Hand-over note, after the visit to a builder of humanoids and bench arms

They sell from a catalogue to research labs and universities, and want a five-finger robot hand, right-hand version first. Their present gripper can't use tools made for people, and it drops things when the arm's stop is pressed.

What it must do:
- Four fingers that curl round a handle, each commanded on its own. The thumb swings across the palm and closes, as two separate commands. Six commands in all.
- Press with 10 N at a fingertip and at the thumb's tip.
- Carry 2 kg spread over the four fingertips, palm up, and 1 kg on the thumb in any attitude.
- Survive a 100 N push on the palm side of a finger, 20 mm beyond the knuckle.
- Make any movement, end to end and unloaded, within 1.5 s.
- Keep its grip when the stop cuts the supply, and carry on from there afterwards.

Limits:
- At most 225 mm from wrist face to middle fingertip. Palm at most 95 mm wide and 60 mm thick.
- At most 750 g.
- Dry, indoor use.

It must fit:
- Their arm adapter: a hollow spigot, 46 mm h8 and 7.5 mm long, with six M3 threads round it, 5.3 mm from its shoulder, and a 3 mm pin 14 mm off the axis.
- Their cable: M8, A-coded, four poles, to IEC 61076-2-104, with 24 V at 2 A (48 W) and RS-485.

Labs will repair it themselves. A technician with hex keys should be able to change a broken finger, and they want few kinds of spares on the shelf.

Volume is 300 a year. It is a premium product: precision and repair come before price, but waste will be noticed. We are a small precision machining shop. There is no money for casting or plastics tools, and two people assemble everything at a bench.

The designer's answer:

**What the loads ask of each joint**

Six commands can't move every joint of a curling hand separately. Each finger gets a driven knuckle and a middle joint coupled to it. The thumb gets a driven swivel, a driven knuckle and a coupled tip. That makes eleven joints.

The coupling costs force. On a straight finger the load sits 69.3 mm from the knuckle and 30.3 mm from the middle joint, which turns 0.98 times as fast. The knuckle therefore feels an arm of 69.3 + 0.98 × 30.3 = 99 mm. Pressing with 10 N takes 0.99 N m, and carrying 0.5 kg takes 0.49 N m. One kilogram on the thumb asks 9.81 N × 81 mm = 0.79 N m of the swivel and, with the coupled tip, 9.81 N × 90 mm = 0.88 N m of the thumb's knuckle.

**Where six motors can go**

Motors inside the fingers would leave the palm free. A finger drive reaches about 91 mm from the knuckle's axis to the motor's rear end, though. The first segment is 39 mm between joints, and the spare height in the brief adds only 23 mm. The finger drives must lie lengthwise in the palm.

Tendons would suit that layout, but a rope would bend round less than 7 mm radius in the knuckle, stretch, and need retensioning by the lab. Rigid links need no such care.

The finger drives fan out at 4.5 degrees per step. The knuckles are about 20 mm apart, and the 12 mm motors come within little more than 1 mm of each other at their rear ends. One degree more between neighbours would make the middle motor touch.

**Holding on without power**

A ball screw would give about 700 N from the chosen motor (2π × 87 N mm × 0.9 / 0.7 mm), but it runs backwards under load and would need a brake in every drive. A plain M4 × 0.7 screw gives about 270 N at a friction of 0.1. Its lead angle is 3.6 degrees against a friction angle of 6.6, so it locks itself.

**The finger drive**

A 12 mm gear motor turns the screw at 1,080 rpm. A bronze plunger rides up it and pushes a 12 mm drag link against a 7.5 mm crank on the finger. The effective arm is shortest with the finger open, at 5.5 mm: 270 N × 5.5 mm, less a fifth for friction, is 1.2 N m at stall. The rated torque, at 30% duty, is 0.65 N m. A stroke of 9.7 mm closes the knuckle by 80 degrees in 9.7 / 12.6 = 0.77 s.

The 100 N push makes 2 N m, or about 365 N in the drag link. Over an eye land of 2 × 2.6 mm that is 70 MPa, which suits hardened spring steel strip.

A collar on the screw sits between two thrust bearings, and a threaded ring takes out the play. The motor's shaft ends in a floating tongue, so its gearhead carries torque only.

A strut crosses inside the first segment and curls the tip by about 75 degrees. A spring pulls the tip open and keeps pins and thread on one flank.

**Two thumb drives without a moving cable**

A motor riding on the thumb base would drag its lead through 88 degrees of swivel. Both thumb motors stay in the palm instead.

For the swivel, a 10 mm motor drives a single-start worm and an 11-tooth sector of a 27-tooth wheel: 0.15 N m × 27 × 0.45, less a fifth, is 1.5 N m at stall and 0.85 rated. The full swing takes 88 / 72 = 1.2 s.

The knuckle's drive passes through the hollow swivel shaft. Crossed gears turn an M3 spindle, which draws a plunger down with about 200 N. A 16.5 mm link then pulls the thumb shut. The arm is 9.6 mm at least, which gives 1.55 N m at stall and 0.9 rated. The 42 degrees take about 1 s.

**Materials for a shop that machines**

At 300 hands a year, milling from solid needs no casting tools.
- Segments, tips and housings are 7075-T6, because small walls carry pins. Frame, flange and the palm's two shells are 6061-T6. Most pocket corners suit a 3 mm cutter.
- Plungers and hinge bushes are phosphor bronze against steel. The worm is case-hardened, and its sector is CuAl10 bronze for the tooth pressure.
- Struts and links are laser-cut flat, then reamed in a jig.
- Pads and the 1 mm palm skin are pressed NBR, which needs pressing moulds but no injection tools.

Each segment is split lengthwise to admit its strut and spring. One half locates the pins. The other slips over them with 0.03 mm larger seats, so two separately machined halves don't fight.

**Bought parts, power and leads**

Gear motors, bearings, hardened pins, screws and connectors are bought. All six motors stalled would draw 5.35 A at 12 V, or 64 W, which is over the supply. When all press together the duty is held to 70%. The rail then gives 0.7² × 5.35 = 2.6 A, or 31 W.

One board behind the drives takes six flat motor leads, all still inside the palm. The M8 socket sits in the wrist cup, inside the adapter's hollow spigot. On a supply failure the controller stores the six positions, so it can restart without homing. For the swivel that holds only once it has its brake: if the worm slips meanwhile, the stored position is wrong.

**Building it and changing a finger**

Each finger is built on its housing as a complete module: screw and bearings, plunger, motor, then tip, shell, pins and cover. The thumb is built on its yoke in the same way. Yoke and fingers are screwed to the frame, then wrist, palm shell, board and back shell follow. The palm shell is threaded over the thumb by its window.

All four finger modules are the same. To change one, the technician removes the back shell, board and palm shell, then two M2.5 screws. Only hex keys are needed, but three layers must come off, which is the price of a closed palm.

**Check against the brief**

- Six commands, curling fingers: met.
- 10 N at a fingertip: met for one finger, even straight (1.2 / 0.099 = 12 N). With all six pressing at 70%, a straight finger gives only about 8.5 N; a well-bent one reaches 10 N.
- 10 N at the thumb: met; 0.87 N m needed, and 1.09 available at 70%.
- 2 kg on the fingers: met, 0.49 against 0.65 N m rated. 1 kg on the thumb: not shown yet, at 0.79 against 0.85 N m for the swivel and 0.88 against 0.9 for the knuckle. The thumb's own weight takes up part of that margin, so it has to be added in and the lift tested. A drive that falls short needs a higher gear ratio, within the 1.5 s.
- 100 N push: the drag link holds, at 70 MPa against a yield above 1,000. Thrust bearing, pin seats and housing screws are still to be worked out, and the whole finger is to be tested.
- 1.5 s: met; the slowest movement takes 1.2 s.
- Grip without power: met for the screws at the friction assumed, missed for the thumb's swivel. The screws lock only above a friction of about 0.055, so it must be measured with the chosen grease. The worm's lead angle is 5.2 degrees, so the mesh locks only above a friction of about 0.085, and below that it relies on drag in the 64:1 gearhead. Before release the swivel therefore needs a no-back spring brake between motor and worm, which the motor can turn but the load jams, with or without current. It pushes the motor outward, so the palm must widen there. The brake's holding torque, length and housing and the palm's new width have to be worked out. So does its drag, which together with the thumb's own weight may cost the swivel less than 0.06 N m (0.85 − 0.79), or the thumb no longer carries its 1 kg. The model doesn't yet have this brake or the wider palm. To be tested under vibration, together with the restart.
- Size: met as drawn, at about 202 mm high, 86 mm wide and 51 mm through the thumb's mound. The swivel's brake will widen the palm, which must stay within 95 mm.
- 750 g: to be weighed. The pieces add up to about 675 g by volume and data sheet, which leaves 75 g for the board's components, the leads, the swivel's brake and the wider palm.
- Adapter: hole places and depth match (7.8 mm for the 7.5 mm spigot), but the 46 mm cup still needs its H8 tolerance in the model. Cable and supply: met, with the M8 socket and 31 W for the motors against 48. Dry indoor use: met; no joint is sealed, so it must stay dry.
- Finger change and few spares: met.
- Price: not costed. Whether the shop can afford the five pressing moulds, and two people can build 300 a year, is also open.

Other trade-offs remain. Near its side stop the thumb may close only 10 degrees before it meets the palm's window; all 42 are free after 32 degrees of swivel. The buyer has yet to be asked if that will do. The swivel has no clutch, so a hard knock goes into the sector's teeth. Their strength must be worked out before release, and a slipping clutch added if they are too weak. Grip force is read from motor current, because the pads hold no sensors.

design.py (build123d, millimetres) builds the pieces and their assembly, and ends with product, the parts list, where each made piece names the folder of its shop programs. Its other words: bodies: what moves as one, the first standing still; joins: how the copies of a body hold; joints: a tree, each at 0 in the pose drawn; loops: pins that close a linkage; couples: gears, screws, belts and cables; springs: their two ends; cables: drawn only; order: each copy with the way it comes from, and how far; show: about six seconds of the product at work; stands: false if it is held, hung or bolted down; mounted: what a wall, door or bench holds; yearly: how many are made in a year; spec: the ratings, loads, sizes and flows of such a product; turn: leaves its place by turning; drives: what moves each axis; tools: tool points with their payload; tolerances: datums, sizes and fits that matter, by piece. Part 1 of 3:

FILE: design.py
"""Five-finger linkage robot hand, right: six drives, eleven joints, 24 V, RS-485."""

import functools
import math
from bisect import bisect
from itertools import accumulate
from types import SimpleNamespace

from build123d import *


# ---- Wrist ----
FLANGE_D, FLANGE_H = 54, 10.5
NECK_D, NECK_TOP = 48, 12
CUP_D, CUP_DEEP = 46, 7.8  # takes the 46 h8 spigot of an arm adapter, which is hollow for the plug
CLOCKING_D, CLOCKING_AT = 3, (0, 14)  # H7, for that adapter's pin, so that the hand mounts one way only
RADIAL_HOLES, RADIAL_Z = 6, 5.3  # for ISO 10642 M3
SOCKET_HOLE, SOCKET_SEAT_D, SOCKET_SEAT = 10.2, 13.5, 10  # M8 panel socket, IEC 61076-2-104
FOOT_SCREWS = [(x, y) for x in (-13, 13) for y in (-8, 4)]
FOOT_DOWELS = [(-18.5, -1), (18.5, -1)]
PLATE_T, PLATE_HOLE = 1.5, 12
PALM_BASE = NECK_TOP + PLATE_T

# ---- Palm ----
SPLIT_Y = -3  # seam between the palm and the back
SKIN_T, GLUE_T, SHELL_T, SEAM = 1, 0.1, 1.2, 0.1
# z, little-finger side, thumb side, y of the palm, y of the thumb's mound, y of the back, fullness of the two front corners
PALM_ROWS = [
    (8, -32.6, 34.5, -17, -25.5, 19, 3.1, 2.8),
    (30, -36.2, 36.3, -19.8, -31.6, 18.5, 3.8, 3),
    (48, -39.3, 38.2, -21.2, -33, 18, 4.2, 3.3),
    (60, -41.3, 39.2, -21.6, -33, 18, 4.4, 3.4),
    (72, -43, 40.2, -22, -31.5, 18, 4.5, 3.6),
    (81, -44, 40.8, -22.5, -27.5, 18, 4.8, 4.2),
    (90, -44.6, 41, -22.5, -23.3, 17.5, 5, 5.2),
    (102, -45, 41, -20.5, -20.5, 15, 5.2, 6),
    (128, -45, 40.5, -16, -16, 10.5, 5.2, 6),
]
BACK_FULL = 4.2
MOUND_FROM, MOUND_TO = -7, 14  # x over which the palm rises to the mound
TOP_EDGE = [(50, 106.5, 0), (16.5, 109.6, 3), (13.5, 113.2, 3), (1.5, 113.2, 3), (-2.3, 110, 3), (-19, 108.7, 3), (-22.8, 104, 3),
    (-55, 99, 0)]  # x, z, radius
BACK_EDGE, BACK_RISE = [(50, 104), (8, 112.5), (-55, 96)], 12  # the back's top edge at the seam, and its rise behind the knuckles
WINDOW = [(9.3, 54.8, 2.6), (50, 54.8, 0), (50, 82.5, 0), (34, 82.5, 5), (25, 79, 5), (9.3, 79, 2.6)]
WINDOW_BACK, WINDOW_LIP = -12, 1.5  # over the thumb the skin overhangs the shell as a soft lip
SHELL_WINDOW = [(x, z + WINDOW_LIP * (z > 80), radius) for x, z, radius in WINDOW]
VENT, VENT_D = (27.5, 90), 2.4
GROOVE_W, GROOVE_DEEP = 0.9, 0.4
ARC_GROOVES = [[(-34.5, 97.5), (0, 106), (33, 104)], [(-31, 94.5), (1, 103), (34, 101)], [(-27.5, 91.5), (3, 100), (34.5, 98)],
    [(-23.5, 88.5), (5, 97), (34, 95.5)], [(-20, 86), (7, 94.3), (32, 93)]]
LONG_GROOVES = [[(-12, 82), (-13.8, 58), (-11.5, 35)], [(-16.5, 81.5), (-17.6, 58), (-13.5, 30)], [(-21.3, 79.5), (-21.5, 58), (-16, 30)],
    [(-26, 82.5), (-25.2, 58), (-18.5, 30)], [(-30.3, 86.5), (-28.4, 58), (-21, 31)], [(-34.5, 90), (-31.5, 58), (-23.5, 29)]]
PALM_SCREWS = [(-19.6, 93), (-1, 93), (17.1, 93), (-2, 24)]  # x, z; a key reaches them past the board
BACK_SCREWS = [(-20.2, 99), (17.4, 99), (-22, 17.5), (22, 17.5)]
BOSS_D, BOSS_FILLET, BOSS_THREAD = 5.5, 2.6, 5.2

# ---- Frame ----
FRAME_FRONT, FRAME_T, FRAME_BACK = -12.5, 3.6, 8.2
SEAT_DEEP, SEAT_SHOULDER = 0.6, -14  # each knuckle housing lies in a seat, its shoulder on the frame's edge
FRAME_LOW, RAIL_FRONT, RAIL_TOP, RAIL_W = 57, -4.9, 90, 4.6
RAILS = [(-27.6, -37.6), (29.8, 34.8)]  # x at the foot and at the top
FOOT_TOP, FOOT_NOSE, EAR = 20.5, (-18, 18), (8, 27.4)
POST_D, SOCKET_WAY = 5, 11
BACK_SCREW, BACK_SEAT = (2, 8), FRAME_BACK + 3.5

# ---- Board and leads ----
BOARD_T, BOARD_Z, BOARD_SCREW_Z = 1.2, (42, 89), (46, 85)
MOTOR_PLUG, SUPPLY_PLUG = (8, 4.3, 2.9), (11.9, 6, 5.5)  # width, depth and height of the sockets: JST SH, 6 poles; JST PH, 4 poles
PLUG_WALL, PLUG_GRIP, SOCKET_INSET = 0.4, 2, 0.8
MOTOR_SOCKETS = [(23.2, 0), (13, 0), (-10.6, 0), (-20.8, 0), (-8.5, 1), (7, 1)]  # x, and the board's lower or upper edge
SUPPLY_SOCKET = (1.2, 0)
LEAD_D, WIRE_D = 0.8, 1.1  # a motor's lead is a flat ribbon of six AWG 28 cores, 4.8 wide; the supply's wires are AWG 24

# ---- Fingers: x across, y toward the back, z along, about the knuckle's axis ----
KNUCKLE_Y, FAN = -5.5, 4.5
KNUCKLES = {"index": (28.2, 119, FAN), "middle": (8, 123, 0), "ring": (-12.1, 119, -FAN), "little": (-32.2, 112, -2 * FAN)}
HINGE_D, LINK_PIN_D, PLAY = 2.5, 2, 0.03
PIN_SEAT, EYE_D, EYE_LEAD_IN = LINK_PIN_D - 0.01, LINK_PIN_D + PLAY, 0.2  # a link pin is pressed into its seat, and the eye runs on it
PIN_SLIP = LINK_PIN_D + 0.01  # for a pin that is pushed in by hand
SEAT_POSITION = 0.02  # the zone that holds each pin seat of a segment's half
BUSH_D, BUSH_L, BUSH_PRESS = 3.5, 3, 0.02
BUSH_FLANGE_T, BUSH_FLANGE_SEAT = 0.4, 5.1
ROOT_PIN_L, TIP_PIN_L, STRUT_PIN_L, CRANK_PIN_L = 15, 12, 10, 8
LUG_W, LUG_R, LUG_HEEL = 11.6, 7, 4.4
SLOT_W, SLOT_LOW = 2, -8
LUG_NOTCHES = [(-1, 1.8, 1), (1, 0.7, 2.5)]  # side, width, lower end
NOTCH_DEEP = 3.8
STRUT_SLOT = [(-8, -1), (9, 0)]  # the floor of the slot in a fingertip
SPRING_SLOT, SPRING_SLOT_X = [(-8, -4.2), (1.5, -2.6), (9, 6.4)], (-3.4, -2)  # floor and sides of the slot for the spring's long hook
BARREL_W, THRUST_FACE, THRUST_D = 10.4, 4.15, 4.6
SIDE_PLAY = 0.15
TIP_ROOM, EDGE_R = 6.9, 1
PALM_WALL, SCREW_BOSS_R, CHANNEL, PIN_END_PLAY = 1.3, 2, 4.4, 0.05
EYE_R, STRUT_W = 2, 2.8
CRANK_R, CRANK_BOSS, DRAG_L, STRUT_T = 7.5, 2.45, 12, 1.5
KEY_W, KEY_R, KEY_DEEP, KEY_Z = 2, 6, 4.3, 12.5  # the tip pad's key
KEY_SCREW_DEEP = 2.6
PAD_KEY = (3, 13.5, 21)  # width, from, to
PAD_START, PAD_INSET, TIP_PAD_T = 5.4, 0.25, 3.4
WHORL = [(0.9, 1.8), (2.1, 3.9), (3.3, 6.2)]  # half axes of the rings
RIB_PITCH, RIB_GROOVES = 1.6, 5
# Each digit's return spring pulls its tip open, and so keeps thread and pins on one flank. It is close-wound with 1.2 N of initial tension
# and has 0.72 N/mm: 3.1 N open, 7.1 N and 1,200 MPa in the eyes when closed. Its long hook keeps the coils clear of the tip's barrel
SPRING = SimpleNamespace(outer=3.2, wire=0.45, coils=28, eye=2.1, hook=9.2, span=25.5, x=-2.65)  # eye and hook inside; span between the pins' axes
SPRING_PIN = SimpleNamespace(length=6, head=0.8, neck=0.8, neck_d=1.1)  # DIN 1469
SPRING_FITTED = SPRING.span + (LINK_PIN_D + SPRING_PIN.neck_d) / 2 + 2 * SPRING.wire  # over both eyes, which bear on the far sides of their pins
SPRING_FREE = (SPRING.coils + 3) * SPRING.wire + SPRING.eye + SPRING.hook


def polar(radius, degrees, about=(0, 0)):
    return about[0] + radius * math.cos(math.radians(degrees)), about[1] + radius * math.sin(math.radians(degrees))


LEVER = polar(4.5, -40)  # the pin in each tip that strut and spring pull on
FINGER = SimpleNamespace(
    joint=(-3, 39), root_r=7, tip_r=5.8, heel=(5, -3, 4.5), root_w=17.4, tip_w=14.4, back_r=(4.8, 4.8), fork=LUG_W / 2 + SIDE_PLAY,
    swing=80, anchor=polar(4.3, 205), crank=polar(CRANK_R, -37), link_t=3, spring_way=269, back_wall=(1.3, 1),
    screws=[(4.3, 13), (-5.5, 27)], wall=(9.2, 33.9), pad_t=3.2, pad_top=(14, 31, 8.6),
    tip_l=40.3, tip_lean=2.5, nail_w=12.8,
    crown=[(-10, 12.3), (2, 12.3), (10, 10.6), (20, 7.8), (30, 5), (41, 2.6)])  # z and depth of the tip's back
THUMB = SimpleNamespace(
    joint=(0, 38), root_r=8.2, tip_r=6, heel=(1.2, 4.5, 8.8), root_w=17.4, tip_w=14.6, back_r=(8.8, 3.9), fork=BARREL_W / 2 + SIDE_PLAY + 0.05,
    swing=42, anchor=polar(4.3, 200), crank=polar(9, 206), link_t=2, spring_way=262, back_wall=(2.2, 1.2),
    screws=[(-4.5, 23.8), (4.3, 9.8)], wall=(7.6, 32.2), pad_t=2.7, pad_top=(13.5, 29.5, 9),
    tip_l=35.5, tip_lean=14, nail_w=13,
    crown=[(-10, 12), (1, 12), (9, 8.8), (18, 5.9), (27, 3.6), (36, 1.8)])
TIP_SLIT, TIP_SLIT_W, TIP_SLIT_FLOOR = [(2.6, 5), (1.6, 9)], 1, 6.2  # in the thumb tip's side, as wide as the smallest cutter

# ---- Motors and their adapters ----
FINGER_MOTOR, SWIVEL_MOTOR, THUMB_MOTOR = (12, 35), (10, 28), (10, 30)  # diameter, length
PILOT_D, PILOT_L, FACE_THREAD = 4, 1.2, 3.4
FACE_SCREW, FACE_SCREWS = (1.6, 4), [polar(3.75, angle) for angle in (45, 225)]
# Each motor's shaft ends in a tongue that floats in a slot of what it drives, so its gearhead gives torque and bears no other load
SHAFT_D, DRIVE_TONGUE, DRIVE_SLOT, DRIVE_SLOT_DEEP, DRIVE_FLOAT = 3, 1.5, 1.6, 3, 0.4
ADAPTER_W, ADAPTER_T, ADAPTER_EAR = 10.6, 3, 9.6
SPIGOT_D, SPIGOT_L, SPIGOT_SEAT = 9.2, 1.2, 1.5
FACE_SEAT, HEAD_SLOT_W = 1.3, 3.3
ADAPTER_SCREW, ADAPTER_SCREWS, ADAPTER_THREAD = (2, 6), [(side * 3.2, -7.4) for side in (-1, 1)], 4.8

# ---- Bearings of the drives ----
BEARING_BORE, BEARING_D, BEARING_W, BEARING_RING, BEARING_FLANGE = 4, 8, 3, 6, (9.2, 0.6)  # MR84ZZ, and with the flange MF84ZZ
THRUST_H, RACE_T, SHIM_T = 3.5, 1, 0.2  # F3-8M and F4-8M
STUB_L = THRUST_H - 0.2  # a shaft's end in its thrust bearing
# A threaded ring in each bore takes the thrust. It is screwed in until both thrust bearings are without play, and locked with threadlocker
THRUST_RING = SimpleNamespace(d=9, pitch=0.5, thread=2.4, length=4, key=4)
RING_END = SPIGOT_SEAT + THRUST_RING.length
RING_TAPPED = RING_END - 0.8

# ---- Finger drive ----
DRIVE_Y, DECK, NECK_BACK, HOUSING_FRONT, HOUSING_END = 7.2, -7.7, 2.9, -4, -53.3  # the heel meets the deck 2 degrees past straight
HOUSING_SCREWS, HOUSING_THREAD = (-20, -36), 4.4
HOUSING_POCKETS, POCKET_W, POCKET_DEEP = [(-33, -23), (-46, -39)], 8.6, 6
PLUNGER_HEAD, PLUNGER_PLAY, FORK_PLAY, FORK_DEEP = 2.2, 0.04, 0.2, 4.5
# On the open stop the screw is 15.2 deep in the plunger, short of the tap's lead
PLUNGER = SimpleNamespace(d=6, length=24.5, screw=4, pitch=0.7, thread=17.2, drill=18.4, pin=8, fork=FINGER.link_t + FORK_PLAY)
CROSSHEAD_D, CROSSHEAD_L, GUIDE_W = 9.6, 5.3, 3.8  # the plunger's flat head runs in a slot across the housing, and so cannot turn
CROSSHEAD_FLAT_L = CROSSHEAD_L + 0.2  # its flats run out on the shank
CROSSHEAD_PLAY = 0.1  # the bore guides the plunger; the slot takes only the screw's torque
SCREW_COLLAR_D, SCREW_COLLAR_L, JOURNAL_L, RELIEF_L, SCREW_L = 7.4, 1.5, 2.4, 1.1, 15.6
PIN_Z = FINGER.crank[1] - math.sqrt(DRAG_L**2 - (DRIVE_Y - FINGER.crank[0]) ** 2)
GUIDE_LOW = PIN_Z + PLUNGER_HEAD - CROSSHEAD_L - 0.4
BEARING_DEEP = RING_END + SCREW_COLLAR_L + 2 * THRUST_H

# ---- Thumb base ----
SWIVEL, SWIVEL_AT, SWIVEL_SWING = (15.5, -22), 18, 88
HUB_R, HUB_TOP, HUB_UNDER, HUB_REACH, HUB_NOTCH_Z = 5.25, 72, 57.5, 10, 68
GREASE_HOLE, GREASE_HOLE_D = (5.4, 63), 2  # out from the swivel's axis, z
HUB_SEAM, HUB_SEAM_W, HUB_SEAM_DEEP = (10.6, 61.3), 1, 0.4  # as wide as the smallest cutter
PIVOT_R, PIVOT_Z, THUMB_AT = 19.5, 69, 16.5
THUMB_FREE = 14  # from this swivel on, the thumb clears the palm through its whole swing
TONGUE_R, STOP_FACE, STOP_AT = 6.2, (4, 9), -2  # the segment's back wall meets this face, so many degrees past open
CRANK_W, THUMB_CRANK_PIN_L, THUMB_LINK_L = 6.5, 6, 16.5
CRANK_POCKET, LINK_SLOT, STRUT_FLOOR = (7, 67), (3, 9.2, 58.5), 69.6  # from and floor; width, to and floor
# The plunger's pin slips in from the back. A set screw plugs its way: in until it touches, then back by a quarter turn
PIN_PLUG, PIN_WINDOW_D = (3, 3), 4
COLLAR_R, COLLAR_H, COLLAR_GAP = 5.5, 5, 0.3
COLLAR_LOW = HUB_TOP + COLLAR_GAP
COLLAR_TOP = COLLAR_LOW + COLLAR_H

# ---- Thumb swivel ----
MODULE, WHEEL_TEETH, SECTOR_TEETH, WHEEL_W, WHEEL_FILLET = 0.6, 27, 11, 4, 2.6
DOG_W, DOG_H, DOG_DEEP = 4, 2, 2.2
WORM_PITCH_D, WORM_Z, HOB_R = 6.6, 47, 4.5
WHEEL_SHIFT, WORM_BACKLASH = 0.5, 0.04  # the profile shift, in modules, gives the sector's teeth thick roots and flat flanks
WORM_L, WORM_NECK = 7.6, 1.3
WORM_LEAD = math.pi * MODULE
HELIX = math.degrees(math.atan(MODULE / WORM_PITCH_D))
WHEEL_PITCH_R = MODULE * WHEEL_TEETH / 2 / math.cos(math.radians(HELIX))
WHEEL_MESH_R = WHEEL_PITCH_R + WHEEL_SHIFT * MODULE
WORM_Y = SWIVEL[1] + WHEEL_MESH_R + WORM_PITCH_D / 2
WHEEL_LOW, HUB_LOW = WORM_Z - WHEEL_W / 2, WORM_Z + WHEEL_W / 2
WORM_SHOULDER = WORM_L / 2 + WORM_NECK  # from its middle; on each side follow a ball bearing, a shim and a thrust bearing
WORM_THRUST = WORM_SHOULDER + BEARING_W + SHIM_T
WORM_END, WORM_BORE_DEEP = WORM_THRUST + STUB_L, RING_END + 2 * (THRUST_H + WORM_THRUST)
WORM_MOUTH = SWIVEL[0] - WORM_THRUST - THRUST_H - RING_END
YOKE_BACK, YOKE_EAR, YOKE_SCREWS = -16.3, 2, [(5.5, 62), (5.5, 73.5), (18, 61.5)]
BOX_X, BOX_BACK, BOX_HALF, BOX_EAR = (WORM_MOUTH, WORM_MOUTH + WORM_BORE_DEEP + 1.5), -4.6, 5.6, 6
WORM_WINDOWS, WINDOW_PLAY = [(15.8, 5), (13.4, 2.2)], 0.5  # where the sector reaches into the worm's bore: width, and floor before its axis
UPPER_BUSH, LOWER_BUSH = (4, 8, 4), (8, 10, 6)  # bore, outside, length
LUG_RADIUS, LUG_LOW, LUG_BACK, LUG_HOLE, COLLAR_HOLE = 6.4, 37.7, -15.6, 9, 4.5
SHAFT_LOW, SHAFT_NECK_D, SHAFT_BORE_TOP, SHAFT_SLOT = 38.9, 7, 69.3, (57.5, 70.3, 1.2, 2.3)  # the link's slot: two ends, floor and width
PIN_GUIDE = (56.9, 66.8, LINK_PIN_D + 0.05)  # ends and width of the slot in which the pin keeps the plunger from turning
HUB_SCREW, HUB_SCREW_Z, HUB_FLAT_W, HUB_FLAT_AT = (2, 2), 70, 2.5, 3

# ---- Thumb knuckle's drive, through the swivel's hollow shaft ----
THUMB_PLUNGER = SimpleNamespace(d=5, length=20.2, screw=3, pitch=0.5, thread=14.6, drill=15.6, pin=6.8, fork=THUMB.link_t + FORK_PLAY)
SPINDLE_TOP, SPINDLE_RELIEF_L, SPINDLE_FOOT = 52.4, 0.9, 2.9
GEAR_MODULE, GEAR_TEETH, GEAR_HELIX, GEAR_W, BACKLASH = 0.5, 15, 45, 4, 0.06  # two like gears on crossed axes
GEAR_PITCH_R = GEAR_MODULE * GEAR_TEETH / 2 / math.cos(math.radians(GEAR_HELIX))
GEAR_Z, PINION_Y = SHAFT_LOW - THRUST_H - GEAR_W / 2, SWIVEL[1] + 2 * GEAR_PITCH_R
GEAR_ROOM_D, PINION_HUB_D, PINION_HUB_L, PINION_BOSS_L, PINION_PLAY = 12.4, 7.4, 3.6, 0.5, 0.15
PINION_SCREW, PINION_FLAT, PINION_FLAT_W = (2, 2), 1.5, 3
PINION_ENDS, PINION_SCREW_AT = (-GEAR_W / 2 - PINION_BOSS_L, GEAR_W / 2 + PINION_HUB_L + PINION_BOSS_L), (GEAR_W + PINION_HUB_L) / 2
PINION_BEARINGS = [(PINION_ENDS[0], -1), (PINION_ENDS[1] + PINION_PLAY, 1)]  # one on each side of the pinion: its flanged face, and the way from there
PINION_SHAFT = [face + side * BEARING_W for face, side in PINION_BEARINGS]
PINION_MOUTH = SWIVEL[0] + PINION_SHAFT[0] - SPIGOT_SEAT
PINION_WALLS = [(PINION_MOUTH, SWIVEL[0] + PINION_BEARINGS[0][0] - BEARING_FLANGE[1], GEAR_Z - ADAPTER_EAR),
    (SWIVEL[0] + PINION_BEARINGS[1][0] + BEARING_FLANGE[1], SWIVEL[0] + PINION_SHAFT[1], GEAR_Z - BOX_HALF)]  # two faces and the lower end
CAP_SCREWS, CAP_EAR_R, CAP_T = [(SWIVEL[0] + side * 8.4, SWIVEL[1] + 2.1) for side in (-1, 1)], 2.2, 2
CAP_FRONT, CAP_BACK, CAP_SEAT = -24.8, -17.6, GEAR_Z - GEAR_W / 2 - BUSH_FLANGE_T - SPIGOT_L

# ---- Screws: pitch, clearance hole, head diameter, key ----
METRIC = {1.6: (0.35, 1.8, 3, 1.5), 2: (0.4, 2.2, 3.8, 1.5), 2.5: (0.45, 2.7, 4.5, 2), 3: (0.5, 3.4, 5.5, 2.5)}
SUNK_HEAD = 2.24
LEAD_IN, CORNER_R = 0.3, 1.6  # chamfer of a seat; inside corner for a 3 mm cutter
HALF_SCREW, HALF_SEAT, HALF_THREAD = (1.6, 10), 5.3, 5.3

STANDING = (Align.CENTER, Align.CENTER, Align.MIN)
PLUS_X, MINUS_X, PLUS_Y, MINUS_Y, PLUS_Z, MINUS_Z = (1, 0, 0), (-1, 0, 0), (0, 1, 0), (0, -1, 0), (0, 0, 1), (0, 0, -1)


# ================ Outlines and features that many pieces share ================

def belt(*wheels):
    """The face inside a belt round circles (u, v, radius), taken anticlockwise; radius 0 is a corner, a negative one a hollow."""
    pairs = list(zip(wheels, wheels[1:] + wheels[:1]))
    normals = [math.degrees(math.atan2(b[1] - a[1], b[0] - a[0]) - math.acos((a[2] - b[2]) / math.dist(a[:2], b[:2]))) for a, b in pairs]
    edges = []
    for k, (a, b) in enumerate(pairs):
        if a[2]:
            sweep = (normals[k] - normals[k - 1]) % 360 - 360 * (a[2] < 0)
            edges.append(Edge.make_three_point_arc(*(polar(a[2], normals[k - 1] + sweep * share, a) for share in (0, 0.5, 1))))
        edges.append(Edge.make_line(polar(a[2], normals[k], a), polar(b[2], normals[k], b)))
    return Face(Wire(edges))


def outline(*corners):
    """A polygon (u, v, radius), taken anticlockwise, with its corners rounded."""
    wheels = []
    for before, (u, v, radius), after in zip(corners[-1:] + corners[:-1], corners, corners[1:] + corners[:1]):
        come, go = math.atan2(v - before[1], u - before[0]), math.atan2(after[1] - v, after[0] - u)
        turn = (go - come + math.pi) % math.tau - math.pi
        radius = math.copysign(radius, turn)
        wheels.append((*polar(radius / math.cos(turn / 2), math.degrees(come + turn / 2) + 90, (u, v)), radius))
    return belt(*wheels)


def patch(u0, u1, v0, v1, radius=0):
    return outline((u0, v0, radius), (u1, v0, radius), (u1, v1, radius), (u0, v1, radius))


def disc(at, radius):
    return Pos(*at) * Face(Wire.make_circle(radius))


def slot_mouth(u, v, width):
    """The lead-in of a slot that opens along v at this place."""
    return outline(*((*polar(width / 2 + EYE_LEAD_IN, 90 * k, (u, v)), 0) for k in range(4)))


def slab(plane, start, end, *faces, without=(), mode=Mode.ADD):
    """Extrudes the faces, less those left out, between two offsets of a plane."""
    with BuildSketch(plane.offset(start)) as sketch:
        for face in faces:
            add(face)
        for face in without:
            add(face, mode=Mode.SUBTRACT)
    extrude(sketch.sketch, amount=end - start, dir=plane.z_dir, mode=mode)


def across(x0, x1, *faces, **how):
    slab(Plane.YZ, x0, x1, *faces, **how)


def through(y0, y1, *faces, **how):
    slab(Plane.XZ, -y0, -y1, *faces, **how)


def bore(at, way, *steps):
    """A stepped hole from a point: a diameter and a depth for each step."""
    with Locations(Plane(at, z_dir=way)):
        for diameter, depth in steps:
            Cylinder(diameter / 2, depth, align=STANDING, mode=Mode.SUBTRACT)


def lead_in(at, way, diameter, size=LEAD_IN):
    with Locations(Plane(at, z_dir=way)):
        Cone(diameter / 2 + size, diameter / 2 - 0.1, size + 0.1, align=STANDING, mode=Mode.SUBTRACT)


def seat(at, way, diameter, length):
    """A reamed hole right through, with a lead-in at each end."""
    bore(at, way, (diameter, length))
    lead_in(at, way, diameter)
    lead_in(Vector(at) + Vector(way) * length, -Vector(way), diameter)


def bush_seats(width):
    """The seats of a hinge's two bushes, along x; their flanges end that far apart."""
    shoulder = width / 2 - BUSH_FLANGE_T
    for side in (-1, 1):
        bore((side * shoulder, 0, 0), (side, 0, 0), (BUSH_FLANGE_SEAT, 5))
    seat((-shoulder, 0, 0), PLUS_X, BUSH_D, 2 * shoulder)


def pin_seat(at, way, length):
    """A link pin's seat right through, with a lead-in on the side that the pin comes from."""
    bore(at, way, (PIN_SEAT, length))
    lead_in(at, way, PIN_SEAT, EYE_LEAD_IN)


def tapped(at, way, size, depth):
    """A blind thread, with its tap drill three pitches deeper."""
    pitch = METRIC[size][0]
    bore(at, way, (size, depth), (size - pitch, depth + 3 * pitch))


def countersunk(at, way, size, depth, deeper=0):
    bore(at, way, (METRIC[size][1], depth))
    with Locations(Plane(at, z_dir=way)):
        Cone(SUNK_HEAD * size / 2 + deeper, size / 2, (SUNK_HEAD - 1) * size / 2 + deeper, align=STANDING, mode=Mode.SUBTRACT)


def milled(*faces, without=()):
    """A pocket's outline, with the round corners that the cutter leaves."""
    with BuildSketch() as sketch:
        add(faces)
        add(without, mode=Mode.SUBTRACT)
    return Face(sketch.face().outer_wire().offset_2d(-CORNER_R).offset_2d(CORNER_R))


def turned(profile):
    """Revolves a profile (radius, z) about z."""
    with BuildSketch(Plane.XZ) as sketch:
        Polygon(*profile, align=None)
    revolve(sketch.sketch, Axis.Z)


def between(rows, at):
    """A row between the given ones, on curves that never overshoot them."""
    rates = [[(v - u) / (b[0] - a[0]) for u, v in zip(a, b)] for a, b in zip(rows, rows[1:])]
    slopes = [rates[0], *([2 * p * q / (p + q) if p * q > 0 else 0 for p, q in zip(a, b)] for a, b in zip(rates, rates[1:])), rates[-1]]
    k = min(max(bisect([row[0] for row in rows], at) - 1, 0), len(rows) - 2)
    h = rows[k + 1][0] - rows[k][0]
    t = (at - rows[k][0]) / h
    return [(1 + 2 * t) * (1 - t) ** 2 * a + t * (1 - t) ** 2 * h * p + t * t * (3 - 2 * t) * b + t * t * (t - 1) * h * q
        for a, b, p, q in zip(rows[k], rows[k + 1], slopes[k], slopes[k + 1])][1:]


def arch(x0, x1, foot, height, fullness, inset, spans):
    """Evenly spaced points of an arch that stands on y = foot; height(x) may be negative; fullness 2 is an ellipse."""
    fine = []
    for k in range(801):
        turn = math.pi * (1 - math.cos(math.pi * k / 800)) / 2
        power = 2 / fullness[k > 400]
        x = (x0 + x1) / 2 - (x1 - x0) / 2 * math.copysign(abs(math.cos(turn)) ** power, math.cos(turn))
        fine.append(Vector(x, foot + height(x) * (math.sin(turn) ** power if 0 < k < 800 else 0)))
    run = [0, *accumulate((b - a).length for a, b in zip(fine, fine[1:]))]
    inward, points = Vector(0, 0, math.copysign(inset, height(x0))), []
    for k in range(1, spans):
        i = bisect(run, far := run[-1] * k / spans) - 1
        points.append(fine[i] + (fine[i + 1] - fine[i]).normalized() * (far - run[i]) + (fine[i + 2] - fine[i - 1]).normalized().cross(inward))
    return [Vector(x0 + inset, foot), *points, Vector(x1 - inset, foot)]


def arch_section(points, z):
    """The closed section through an arch's points; it runs 1 past the arch's foot."""
    points = [p + Vector(0, 0, z) for p in points]
    up = Vector(0, math.copysign(1, points[1].Y - points[0].Y))
    step = (points[1] - points[0]).length
    curve = Edge.make_spline(points, [up * step, -up * step], parameters=list(range(len(points))), scale=False)
    corners = [points[-1], points[-1] - up, points[0] - up, points[0]]
    return Wire([curve, *(Edge.make_line(a, b) for a, b in zip(corners, corners[1:]))])


def strip(points, width):
    """A groove's outline along an arc through three points."""
    with BuildSketch() as sketch:
        SlotArc(Edge.make_three_point_arc(*points), width)
    return sketch.sketch


def eye_link(length, thickness=STRUT_T):
    """A flat link along x, reamed to run on two link pins."""
    with BuildPart() as link:
        with BuildSketch():
            add(patch(0, length, -STRUT_W / 2, STRUT_W / 2))
            with Locations((0, 0), (length, 0)):
                Circle(EYE_R)
            fillet([v for v in vertices() if abs(abs(v.Y) - STRUT_W / 2) < 0.01], EYE_R)
            with Locations((0, 0), (length, 0)):
                Circle(EYE_D / 2, mode=Mode.SUBTRACT)
        extrude(amount=thickness)
        for x in (0, length):
            lead_in((x, 0, thickness), MINUS_Z, EYE_D, EYE_LEAD_IN)
            lead_in((x, 0, 0), PLUS_Z, EYE_D, EYE_LEAD_IN)
    return link.part


def tooth_gaps(module, teeth, helix, width, angles, backlash=0, shift=0, hob_r=None):
    """Cuts the gaps of a right-handed involute gear about z, pressure angle 20 degrees; a worm wheel's flanks are hollow to its hob's radius."""
    slant = math.radians(helix)
    pressure, pitch_r = math.atan(math.tan(math.radians(20)) / math.cos(slant)), module * teeth / 2 / math.cos(slant)
    mesh_r, thinner = pitch_r + shift * module, backlash - 2 * shift * module * math.tan(pressure)

    def involute(radius):
        angle = math.acos(min(pitch_r * math.cos(pressure) / radius, 1))
        return math.tan(angle) - angle
    sections = []
    for z in (1.05 * width * (k / 6 - 0.5) for k in range(7)):
        narrower = (hob_r - math.sqrt(hob_r**2 - z**2)) * math.tan(pressure) if hob_r else 0
        half, middle = math.pi / 2 / teeth + (thinner / 2 - narrower) / pitch_r - involute(pitch_r), z * math.tan(slant) / pitch_r
        left, right = ([(*polar(r, math.degrees(middle + side * (half + involute(r)))), z)
            for r in (mesh_r - 1.25 * module, mesh_r, mesh_r + 1.2 * module)] for side in (1, -1))
        sections.append(Wire([Edge.make_three_point_arc(*right), Edge.make_line(right[-1], left[-1]), Edge.make_three_point_arc(*left[::-1]),
            Edge.make_line(left[0], right[0])]))
    gap = Solid.make_loft(sections)
    add([gap.moved(Rot(0, 0, angle)) for angle in angles], mode=Mode.SUBTRACT)


# ================ Wrist and palm ================

def palm_arch(z, inset):
    x0, x1, palm, mound, _, *fullness = between(PALM_ROWS, z)

    def height(x):
        t = min(max((x - MOUND_FROM) / (MOUND_TO - MOUND_FROM), 0), 1)
        return palm - SPLIT_Y + (mound - palm) * t * t * (3 - 2 * t)
    return arch(x0, x1, SPLIT_Y, height, fullness, inset, 24)


def back_arch(z, inset):
    x0, x1, _, _, back, *_ = between(PALM_ROWS, z)
    return arch(x0, x1, SPLIT_Y, lambda x: back - SPLIT_Y, (BACK_FULL, BACK_FULL), inset, 16)


@functools.cache
def hand_body(side, inset):
    """The palm's or the back's smooth form, so far under the outer face."""
    return Solid.make_loft([arch_section(side(z, inset), z) for z in range(PALM_ROWS[0][0], PALM_ROWS[-1][0] + 1, 6)])


def palm_outline():
    return outline((TOP_EDGE[-1][0], PALM_BASE, 0), (TOP_EDGE[0][0], PALM_BASE, 0), *TOP_EDGE)


def palm_form(inset, window=WINDOW):
    """The solid palm, trimmed to its edges and with the thumb's window."""
    with BuildPart() as form:
        add(hand_body(palm_arch, inset))
        through(SPLIT_Y - SEAM, -50, palm_outline(), mode=Mode.INTERSECT)
        if window:
            through(WINDOW_BACK, -50, outline(*window), mode=Mode.SUBTRACT)
    return form.part


def grooved_palm():
    with BuildPart() as grooves:
        through(-10, -50, *(strip(points, GROOVE_W) for points in ARC_GROOVES + LONG_GROOVES))
        add(hand_body(palm_arch, GROOVE_DEEP), mode=Mode.SUBTRACT)
    with BuildPart() as form:
        add(palm_form(0))
        add(grooves.part, mode=Mode.SUBTRACT)
        through(WINDOW_BACK, -50, disc(VENT, VENT_D / 2), mode=Mode.SUBTRACT)
    return form.part


def make_palm_skin():
    with BuildPart() as skin:
        add(grooved_palm())
        add(hand_body(palm_arch, SKIN_T), mode=Mode.SUBTRACT)
    return skin.part


def room(side, inset, bosses, start, end):
    """The hollow of a shell, round the bosses that stand in it."""
    with BuildPart() as hollow:
        add(hand_body(side, inset))
        through(start, end, *(disc(at, BOSS_D / 2) for at in bosses), mode=Mode.SUBTRACT)
        roots = [e for e in hollow.edges() if e.geom_type == GeomType.BSPLINE and any(math.dist(at, (e.center().X, e.center().Z)) < BOSS_D
            for at in bosses) and e.length < 30]
        fillet(roots, BOSS_FILLET)
    return hollow.part


def make_palm_shell(window=SHELL_WINDOW):
    with BuildPart() as shell:
        add(palm_form(SKIN_T + GLUE_T, window))
        add(room(palm_arch, SKIN_T + GLUE_T + SHELL_T, PALM_SCREWS, FRAME_FRONT, -50), mode=Mode.SUBTRACT)
        through(WINDOW_BACK, -50, disc(VENT, VENT_D / 2), mode=Mode.SUBTRACT)
        for x, z in PALM_SCREWS:
            tapped((x, FRAME_FRONT, z), MINUS_Y, 2, BOSS_THREAD)
    return shell.part


def make_back_shell(low=PALM_BASE):
    def edge(y):
        rise = BACK_RISE * (y - SPLIT_Y) / 20
        top = [(x, y, z + rise) for x, z in BACK_EDGE]
        corners = [top[-1], (top[-1][0], y, low), (top[0][0], y, low), top[0]]
        return Wire([Edge.make_three_point_arc(*top), *(Edge.make_line(a, b) for a, b in zip(corners, corners[1:]))])
    with BuildPart() as shell:
        add(hand_body(back_arch, 0))
        add(Solid.make_loft([edge(SPLIT_Y), edge(25)], ruled=True), mode=Mode.INTERSECT)
        add(room(back_arch, SHELL_T, BACK_SCREWS, FRAME_BACK, 50), mode=Mode.SUBTRACT)
        for x, z in BACK_SCREWS:
            bore((x, FRAME_BACK, z), PLUS_Y, (METRIC[2][1], 20))
            bore((x, BACK_SEAT, z), PLUS_Y, (METRIC[2][2] + 0.2, 20))
    return shell.part


RADIAL_WAYS = [polar(1, 360 * k / RADIAL_HOLES) for k in range(RADIAL_HOLES)]
FLANGE_PROFILE = [(SOCKET_HOLE / 2, CUP_DEEP), (CUP_D / 2, CUP_DEEP), (CUP_D / 2, 0.5), (CUP_D / 2 + 0.5, 0), (FLANGE_D / 2 - 0.4, 0),
    (FLANGE_D / 2, 0.4), (FLANGE_D / 2, FLANGE_H - 0.4), (FLANGE_D / 2 - 0.4, FLANGE_H),
    (NECK_D / 2, FLANGE_H), (NECK_D / 2, NECK_TOP), (SOCKET_SEAT_D / 2, NECK_TOP), (SOCKET_SEAT_D / 2, SOCKET_SEAT),
    (SOCKET_HOLE / 2, SOCKET_SEAT)]


def make_wrist_flange():
    with BuildPart() as flange:
        turned(FLANGE_PROFILE)
        for x, y in RADIAL_WAYS:
            countersunk((x * FLANGE_D / 2, y * FLANGE_D / 2, RADIAL_Z), (-x, -y, 0), 3, 5)
        for at in FOOT_SCREWS:
            countersunk((*at, CUP_DEEP), PLUS_Z, 3, NECK_TOP)
        for at in FOOT_DOWELS:
            seat((*at, CUP_DEEP), PLUS_Z, EYE_D, NECK_TOP - CUP_DEEP)
        seat((*CLOCKING_AT, CUP_DEEP), PLUS_Z, CLOCKING_D, NECK_TOP - CUP_DEEP)
    return flange.part


def make_wrist_plate():
    rim = palm_arch(PALM_BASE, 0.6) + back_arch(PALM_BASE, 0.6)[-2:0:-1]
    with BuildPart() as plate:
        with BuildSketch():
            with BuildLine():
                Spline(*rim, periodic=True)
            make_face()
            Circle(PLATE_HOLE / 2, mode=Mode.SUBTRACT)
            with Locations(*FOOT_SCREWS):
                Circle(METRIC[3][1] / 2, mode=Mode.SUBTRACT)
            with Locations(*FOOT_DOWELS):
                Circle(LINK_PIN_D / 2 + 0.2, mode=Mode.SUBTRACT)
        extrude(amount=PLATE_T)
    return plate.part


def rail(side, z, offset=0):
    """x of a rail's middle at that height."""
    low, high = RAILS[side]
    return low + (high - low) * (z - FOOT_TOP) / (RAIL_TOP - FOOT_TOP) + offset


def on_finger(name, x, z):
    """Where a point of a finger lies in the palm's plane."""
    x0, z0, fan = KNUCKLES[name]
    return polar(z, 90 - fan, polar(x, -fan, (x0, z0)))


BOARD_SCREWS = [(rail(side, z), z) for side in (0, 1) for z in BOARD_SCREW_Z]
MODULE_SCREWS = [on_finger(name, 0, z) for name in KNUCKLES for z in HOUSING_SCREWS]


def make_palm_frame():
    half, floor = RAIL_W / 2, FRAME_FRONT + FRAME_T
    steps = [(*on_finger(name, x, SEAT_SHOULDER), 2) for name in KNUCKLES for x in (LUG_W / 2 + 1.5, -LUG_W / 2 - 1.5)]
    plate = outline((rail(0, FRAME_LOW, -half), FRAME_LOW, 0), (rail(1, FRAME_LOW, half), FRAME_LOW, 0), (rail(1, RAIL_TOP, half), RAIL_TOP, 0),
        *steps, (rail(0, RAIL_TOP, -half), RAIL_TOP, 0))

    def rails(low):
        return [outline((rail(s, low, -half), low, 0), (rail(s, low, half), low, 0), (rail(s, RAIL_TOP, half), RAIL_TOP, 0),
            (rail(s, RAIL_TOP, -half), RAIL_TOP, 0)) for s in (0, 1)]
    cradle = outline((rail(0, PALM_BASE, -half), PALM_BASE, 1), (rail(1, PALM_BASE, half), PALM_BASE, 1), (rail(1, RAIL_TOP, half), RAIL_TOP, 0),
        (rail(1, RAIL_TOP, -half), RAIL_TOP, 0),
        (rail(1, FOOT_TOP, -half), FOOT_TOP, 2.7), (rail(0, FOOT_TOP, half), FOOT_TOP, 2.7), (rail(0, RAIL_TOP, half), RAIL_TOP, 0),
        (rail(0, RAIL_TOP, -half), RAIL_TOP, 0))
    with BuildPart() as frame:
        through(FRAME_FRONT, floor, plate)
        through(floor, RAIL_FRONT, *rails(FRAME_LOW))
        through(RAIL_FRONT, FRAME_BACK, cradle)
        through(FRAME_FRONT, RAIL_FRONT, patch(*FOOT_NOSE, PALM_BASE, FOOT_TOP))
        left, right = PALM_SCREWS[-1][0] - EAR[0] / 2, PALM_SCREWS[-1][0] + EAR[0] / 2
        through(FRAME_FRONT, floor, outline((left, FOOT_TOP, 0), (right, FOOT_TOP, 0), (right, EAR[1], 2.5), (left, EAR[1], 2.5)))
        through(floor, FRAME_BACK, *(disc(at, POST_D / 2) for at in BACK_SCREWS[:2]))
        wide = LUG_W / 2 + 0.05
        through(floor - SEAT_DEEP, floor, *(outline(*((*on_finger(name, x, z), 2.6)
            for x, z in ((-wide, HOUSING_END - 2.5), (wide, HOUSING_END - 2.5), (wide, 0), (-wide, 0)))) for name in KNUCKLES), mode=Mode.SUBTRACT)
        for places, size in ((MODULE_SCREWS, 2.5), (PALM_SCREWS, 2)):
            through(FRAME_FRONT, floor, *(disc(at, METRIC[size][1] / 2) for at in places), mode=Mode.SUBTRACT)
        for x, z in YOKE_SCREWS:
            countersunk((x, floor, z), MINUS_Y, 2.5, FRAME_T, SEAT_DEEP)
        for x, z in BOARD_SCREWS + BACK_SCREWS:
            tapped((x, FRAME_BACK, z), MINUS_Y, 2, BOSS_THREAD)
        for places, diameter in ((FOOT_SCREWS, 3), (FOOT_DOWELS, PIN_SEAT), ([(0, 0)], SOCKET_WAY)):
            for at in places:
                bore((*at, PALM_BASE), PLUS_Z, (diameter, FOOT_TOP - PALM_BASE))
        for at in FOOT_DOWELS:
            lead_in((*at, PALM_BASE), PLUS_Z, PIN_SEAT)
    return frame.part


BOARD_OUTLINE = [(rail(s, z, (2 * s - 1) * 2.4), z) for s, z in ((0, BOARD_Z[0]), (1, BOARD_Z[0]), (1, BOARD_Z[1]), (0, BOARD_Z[1]))]


def make_control_board():
    """Seen from the back of the hand, so its x is the hand's -x"""
    with BuildPart() as board:
        with BuildSketch():
            Polygon(*((-x, z) for x, z in BOARD_OUTLINE[::-1]), align=None)
            with Locations(*((-x, z) for x, z in BOARD_SCREWS)):
                Circle(METRIC[2][1] / 2, mode=Mode.SUBTRACT)
        extrude(amount=BOARD_T)
    return board.part


# ================ Segments of the fingers and the thumb ================

def flank(digit, z):
    """Half the width of a proximal segment."""
    return (digit.root_w + (digit.tip_w - digit.root_w) * z / digit.joint[1]) / 2


def face_line(digit, back):
    """y as a function of z along the segment's palm face or its back."""
    root, tip = digit.heel if back else (0, 0, digit.root_r), (*digit.joint, digit.tip_r)
    normal = math.atan2(tip[1] - root[1], tip[0] - root[0]) + (-1 if back else 1) * math.acos((root[2] - tip[2]) / math.dist(root[:2], tip[:2]))
    return lambda z: root[0] + (root[2] - (z - root[1]) * math.sin(normal)) / math.cos(normal)


def segment_blank(digit):
    """One solid half of a proximal segment: tapered, with rounded edges and a round back."""
    back = face_line(digit, True)
    taper = math.atan((digit.root_w - digit.tip_w) / 2 / digit.joint[1])
    with BuildPart() as half:
        across(0, digit.root_w, belt((0, 0, digit.root_r), digit.heel, (*digit.joint, digit.tip_r)))
        split(bisect_by=Plane((digit.root_w / 2, 0, 0), z_dir=(math.cos(taper), 0, math.sin(taper))), keep=Keep.BOTTOM)
        fillet(half.faces().sort_by(Axis.X)[-1].edges(), EDGE_R)
        sections = [Pos(0, 0, z) * outline((-1, -20, 0), (flank(digit, z) + 0.04, -20, 0), (flank(digit, z) + 0.04, back(z) + 0.04, radius),
            (-1, back(z) + 0.04, 0)) for z, radius in zip((-12, 50), digit.back_r)]
        loft(sections, ruled=True, mode=Mode.INTERSECT)
    return half.part


def strut_ends(digit):
    return digit.anchor, (digit.joint[0] + LEVER[0], digit.joint[1] + LEVER[1])


def spring_pin(digit):
    return polar(SPRING.span, digit.spring_way, strut_ends(digit)[1])


SPRING_PIN_FOOT = SPRING.x + SPRING_PIN.neck / 2 + SPRING_PIN.head - SPRING_PIN.length


def hollow(digit):
    """The channel inside a segment, between its palm wall and its back wall, round the screws' bosses."""
    palm, back, start, end, (root_wall, end_wall) = face_line(digit, False), face_line(digit, True), 4, digit.joint[1], digit.back_wall

    def side(wall, inward):
        wheels, reach = [(wall(start), start, 0)], SCREW_BOSS_R + CORNER_R + 0.1
        for y, z in sorted((at for at in digit.screws if at[0] * inward < 0), key=lambda at: at[1]):
            before, after = ((wall(z + step) + inward * CORNER_R, z + step, CORNER_R) for step in (-reach, reach))
            wheels += [before, (y, z, -SCREW_BOSS_R), after]
        return wheels + [(wall(end), end, 0)]
    return belt(*side(lambda z: back(z) - root_wall - (end_wall - root_wall) * (z - start) / (end - start), -1),
        *side(lambda z: palm(z) + PALM_WALL, 1)[::-1])


def open_end(digit):
    """Opens the segment's end for the next one, and sinks the pad's key."""
    across(0, BARREL_W / 2 + SIDE_PLAY, disc(digit.joint, TIP_ROOM), patch(-15, 15, digit.wall[1], 50), mode=Mode.SUBTRACT)
    across(THRUST_FACE + SIDE_PLAY, flank(digit, digit.joint[1]) - 1, disc(digit.joint, THRUST_D / 2))
    across(0, PAD_KEY[0] / 2, patch(-15, face_line(digit, False)(PAD_KEY[1]) + 1.9, *PAD_KEY[1:]), mode=Mode.SUBTRACT)


def hinge_seats(digit, side):
    """Face, place, diameter and depth of both hinge pins' seats: the shell holds the pins, and the cover slips over them."""
    return [(face, at, HINGE_D if side < 0 else HINGE_D + PLAY, length / 2 + PIN_END_PLAY)
        for face, at, length in ((digit.fork, (0, 0), ROOT_PIN_L), (THRUST_FACE + SIDE_PLAY, digit.joint, TIP_PIN_L))]


def link_face(digit):
    return digit.link_t / 2 + SIDE_PLAY


def crank_seat(digit, side):
    """Diameter and depth of the crank pin's seat: a finger's lies captive, the thumb's is pressed into the shell; the cover slips over it."""
    in_shell, depth = (LINK_PIN_D, CRANK_PIN_L / 2 + 0.2) if digit is FINGER else (PIN_SEAT, CRANK_W / 2 + 0.5)
    return in_shell if side < 0 else EYE_D, depth

def joined_half(half, side, digit):
    """The cover, with the screws' heads; or the shell, with their threads and the spring's pin."""
    way, size, crank = (side, 0, 0), HALF_SCREW[0], crank_seat(digit, side)
    with BuildPart() as piece:
        add(half if side > 0 else half.mirror(Plane.YZ))
        for face, at, diameter, depth in hinge_seats(digit, side):
            bore((0, *at), way, (diameter, depth), (HINGE_D - 0.1, depth + 0.5))
            lead_in((side * face, *at), way, diameter)
        bore((0, *digit.crank), way, crank)
        lead_in((side * link_face(digit), *digit.crank), way, crank[0], EYE_LEAD_IN)
        for at in digit.screws:
            if side > 0:
                bore((0, *at), way, (METRIC[size][1], 10))
                bore((HALF_SEAT, *at), way, (METRIC[size][2] + 0.2, 5))
            else:
                tapped((0, *at), way, size, HALF_THREAD)
        if side < 0:
            bore((0, *spring_pin(digit)), way, (LINK_PIN_D, -SPRING_PIN_FOOT))
            lead_in((-CHANNEL, *spring_pin(digit)), way, LINK_PIN_D, EYE_LEAD_IN)
    return piece.part


@functools.cache
def finger_half():
    crank = FINGER.crank
    crank_boss = belt((*crank, CRANK_BOSS), (*polar(7, -60, crank), CRANK_BOSS), (*polar(8, 50, crank), CRANK_BOSS))
    with BuildPart() as half:
        add(segment_blank(FINGER))
        across(0, FINGER.fork, milled(disc((0, 0), LUG_R + 0.35), patch(-14, crank[0], -12, 0), patch(-14, 0, 0, FINGER.wall[0]),
            without=[crank_boss]), mode=Mode.SUBTRACT)
        across(0, CHANNEL, hollow(FINGER), mode=Mode.SUBTRACT)
        across(0, link_face(FINGER), patch(0, 12, -12, crank[1] + EYE_R + 0.5), mode=Mode.SUBTRACT)
        open_end(FINGER)
    return half.part


def make_finger_shell():
    return joined_half(finger_half(), -1, FINGER)


def make_finger_cover():
    return joined_half(finger_half(), 1, FINGER)


@functools.cache
def thumb_half():
    """The palm wall runs on round the base's tongue, and ends in the crank."""
    crank, wall = THUMB.crank, THUMB.wall[0]
    with BuildPart() as half:
        add(segment_blank(THUMB))
        across(0, CRANK_W / 2, belt((0, 0, THUMB.root_r - 0.2), (*crank, CRANK_BOSS + 0.05)))
        across(0, THUMB.fork, belt((14, -14, 0), (14, wall, 0), (2, wall - CORNER_R, CORNER_R), (0, 0, TONGUE_R + 0.3), (*crank, -CRANK_BOSS),
            (-14, 0, 0), (-14, -14, 0)), mode=Mode.SUBTRACT)
        across(0, CHANNEL, hollow(THUMB), mode=Mode.SUBTRACT)
        across(0, link_face(THUMB), patch(-14, 0, -12, crank[1] + EYE_R + 0.7), mode=Mode.SUBTRACT)
        open_end(THUMB)
    return half.part


def make_thumb_shell():
    return joined_half(thumb_half(), -1, THUMB)


def make_thumb_cover():
    return joined_half(thumb_half(), 1, THUMB)


def pad_place(digit):
    """From a proximal pad's own frame to its segment's."""
    palm = face_line(digit, False)
    return Pos(0, palm(0), 0) * Rot(math.degrees(math.atan(palm(0) - palm(1))), 0, 0)


def segment_pad(digit, ribs):
    start, end = digit.wall[0] + 0.3, digit.wall[1] - 0.4
    foot = [(s * (flank(digit, z) - 0.4), z, 0.8) for s, z in ((-1, start), (1, start), (1, end), (-1, end))]
    low, high, width = digit.pad_top
    with BuildPart() as pad:
        shoulder = [(s * (flank(digit, z) - 1.7), z, 1.6)
            for s, z in ((-1, (start + low) / 2), (1, (start + low) / 2), (1, (end + high) / 2 + 0.4), (-1, (end + high) / 2 + 0.4))]
        loft([Plane.XZ * outline(*foot), Plane.XZ.offset(0.62 * digit.pad_t) * outline(*shoulder),
            Plane.XZ.offset(digit.pad_t) * patch(-width / 2, width / 2, low, high, 1.6)])
        through(0, 1.2, patch(-PAD_KEY[0] / 2 + 0.1, PAD_KEY[0] / 2 - 0.1, PAD_KEY[1] + 0.3, PAD_KEY[2] - 0.3, 0.5))
        if ribs:
            places = [(k - (ribs - 1) / 2) * RIB_PITCH for k in range(ribs)]
            through(0.35 - digit.pad_t, -digit.pad_t, *(belt((x, low + 1, 0.35), (x, high - 1, 0.35)) for x in places), mode=Mode.SUBTRACT)
    return pad.part


def make_finger_pad():
    return segment_pad(FINGER, RIB_GROOVES)


def make_thumb_pad():
    return segment_pad(THUMB, 0)


def nail_place(digit):
    """From the frame of a tip's flat palm face to that of its joint."""
    return Rot(-digit.tip_lean, 0, 0) * Pos(0, 0.2 - digit.tip_r, 0)


def tip_form(digit, start, depth, fullness, inset):
    """A fingertip's taper and round end, as an arch of depth(z) on its flat face."""
    cap = digit.nail_w / 2
    cap_z, steps = digit.tip_l - cap, round((digit.tip_l - cap - start) / 1.7)
    rows = [(start + (cap_z - start) * k / steps, 1) for k in range(steps)]
    rows += [(cap_z + (cap - inset) * math.sin(math.radians(a)), math.cos(math.radians(a))) for a in range(0, 81, 16)]
    sections = []
    for z, share in rows:
        half = (between([(-10, digit.tip_w / 2), (4, digit.tip_w / 2), (cap_z, cap), (60, cap - 0.1)], z)[0] - inset) * share
        sections.append(arch_section(arch(-half, half, 0, lambda x: depth(z) * (0.3 + 0.7 * share), (fullness(z), fullness(z)), 0, 10), z))
    return Solid.make_loft(sections)


def key_outline(radius):
    return disc((KEY_DEEP - KEY_R, KEY_Z), radius)


def fingertip(digit):
    body = tip_form(digit, -9, lambda z: between(digit.crown, z)[0], lambda z: between([(-10, 3.6), (3, 3.6), (20, 2.6), (45, 2.4)], z)[0], 0)
    barrel, nail = digit.tip_r - 0.15, nail_place(digit)
    with BuildPart() as tip:
        add(body)
        split(bisect_by=Plane.XZ, keep=Keep.BOTTOM)
        across(-KEY_W / 2, KEY_W / 2, key_outline(KEY_R), mode=Mode.SUBTRACT)
        bore((0, KEY_SCREW_DEEP, KEY_Z), PLUS_X, (2.5, 10))
    with BuildPart() as tip_joint:
        add(tip.part.moved(nail))
        across(-10, 10, belt((0, 0, barrel), (*LEVER, EYE_R), (15, 25, 0), (15, 50, 0), (-15, 50, 0), (-barrel - 0.1, 3, 0)),
            mode=Mode.INTERSECT)
        for side in (-1, 1):
            across(side * BARREL_W / 2, side * 10, disc((0, 0), digit.tip_r + 0.3), patch(-12, 0, -12, PAD_START - 0.1), patch(0, 12, -12, 3.5),
                mode=Mode.SUBTRACT)
        bush_seats(2 * THRUST_FACE)
        pin_seat((BARREL_W / 2, *LEVER), MINUS_X, BARREL_W)
        for sides, floor in (((-SLOT_W / 2, SLOT_W / 2), STRUT_SLOT), (SPRING_SLOT_X, SPRING_SLOT)):
            across(*sides, outline((-8, -9, 0), (9, -9, 0), *((*at, 0) for at in floor[::-1])), mode=Mode.SUBTRACT)
        for side, width, _ in LUG_NOTCHES:
            across(side * (BARREL_W / 2 - width), side * BARREL_W / 2, outline((-8, -9, 0), (2, -9, 0), (-8, 0.5, 0)), mode=Mode.SUBTRACT)
    return tip_joint.part


def make_fingertip():
    return fingertip(FINGER)


def make_thumb_tip():
    with BuildPart() as tip:
        add(fingertip(THUMB))
        across(TIP_SLIT_FLOOR, THUMB.tip_w, belt(*((*at, TIP_SLIT_W / 2) for at in TIP_SLIT)), mode=Mode.SUBTRACT)
    return tip.part


def tip_pad(digit, whorl):
    def form(less):
        return tip_form(digit, PAD_START, lambda z: less - between([(PAD_START, 0.55 * TIP_PAD_T), (11, 0.92 * TIP_PAD_T), (25, TIP_PAD_T),
            (45, 0.9 * TIP_PAD_T)], z)[0], lambda z: 2.7, PAD_INSET + less)
    with BuildPart() as pad:
        add(form(0))
        split(bisect_by=Plane.XZ, keep=Keep.TOP)
        across(0.05 - KEY_W / 2, KEY_W / 2 - 0.05, key_outline(KEY_R - 0.2), without=[patch(-10, 0, 0, 30)])
        if whorl:
            add(whorl_grooves(digit.tip_l - 13, form(0.25)), mode=Mode.SUBTRACT)
    return pad.part


def whorl_grooves(middle, floor):
    with BuildPart() as grooves:
        with BuildSketch(Plane.XZ):
            for a, b in WHORL[::-1]:
                with Locations((0, middle)):
                    Ellipse(a + 0.25, b + 0.25)
                    Ellipse(a - 0.25, b - 0.25, mode=Mode.SUBTRACT)
            for drop in (8.2, 10):
                add(strip([(-2.8, middle - drop + 1.4), (0, middle - drop), (2.8, middle - drop + 1.4)], 0.5))
        extrude(amount=2 * TIP_PAD_T)
        add(floor, mode=Mode.SUBTRACT)
    return grooves.part


def make_fingertip_pad():
    return tip_pad(FINGER, True)


def make_thumb_tip_pad():
    return tip_pad(THUMB, False)


def make_finger_strut():
    return eye_link(math.dist(*strut_ends(FINGER)))


def make_thumb_strut():
    return eye_link(math.dist(*strut_ends(THUMB)))


def make_return_spring():
    wire, wire_r, eye_r = SPRING.wire, SPRING.wire / 2, (SPRING.eye + SPRING.wire) / 2
    first, last = wire + SPRING.eye, SPRING_FITTED - wire - SPRING.hook
    with BuildPart() as spring:
        slab(Plane.XY, first, last, disc((0, 0), SPRING.outer / 2), without=[disc((0, 0), SPRING.outer / 2 - wire)])
        for z in (first, last - wire):
            slab(Plane.XY, z, z + wire, belt((0, 0, wire_r + 0.05), (SPRING.outer / 2 - 0.3, 0, wire_r + 0.05)))
        slab(Plane.XY, last, SPRING_FITTED - 2 * eye_r - wire_r, disc((0, 0), wire_r - 0.02))
        with Locations(*(Plane((0, 0, z), z_dir=PLUS_X) for z in (eye_r + wire_r, SPRING_FITTED - eye_r - wire_r))):
            Torus(eye_r, wire_r - 0.005)
    return spring.part


BUSH_R, BUSH_BORE_R = (BUSH_D + BUSH_PRESS) / 2, (HINGE_D + PLAY) / 2  # the bore is sized again with its reamer, once the bush is pressed in
BUSH_PROFILE = [(BUSH_BORE_R, 0), (BUSH_R - 0.1, 0), (BUSH_R, 0.3), (BUSH_R, BUSH_L - BUSH_FLANGE_T), (THRUST_D / 2, BUSH_L - BUSH_FLANGE_T),
    (THRUST_D / 2, BUSH_L), (BUSH_BORE_R + EYE_LEAD_IN, BUSH_L), (BUSH_BORE_R, BUSH_L - EYE_LEAD_IN)]


def make_hinge_bush():
    with BuildPart() as bush:
        turned(BUSH_PROFILE)
    return bush.part


# ================ Finger drive ================

def adapter_seat():
    """About the mouth of a drive's bore, along z: the seat of the adapter's spigot, and the threads for its screws."""
    bore((0, 0, 0), PLUS_Z, (SPIGOT_D, SPIGOT_SEAT))
    lead_in((0, 0, 0), PLUS_Z, SPIGOT_D, EYE_LEAD_IN)
    for at in ADAPTER_SCREWS:
        tapped((*at, 0), PLUS_Z, ADAPTER_SCREW[0], ADAPTER_THREAD)


def drive_bore(depth):
    """Behind the adapter's seat: the thread for the thrust ring, and the seat of the bearings."""
    adapter_seat()
    bore((0, 0, 0), PLUS_Z, (THRUST_RING.d, RING_TAPPED), (THRUST_RING.d - THRUST_RING.pitch, RING_END), (BEARING_D, depth))
    lead_in((0, 0, RING_END), PLUS_Z, BEARING_D, EYE_LEAD_IN)
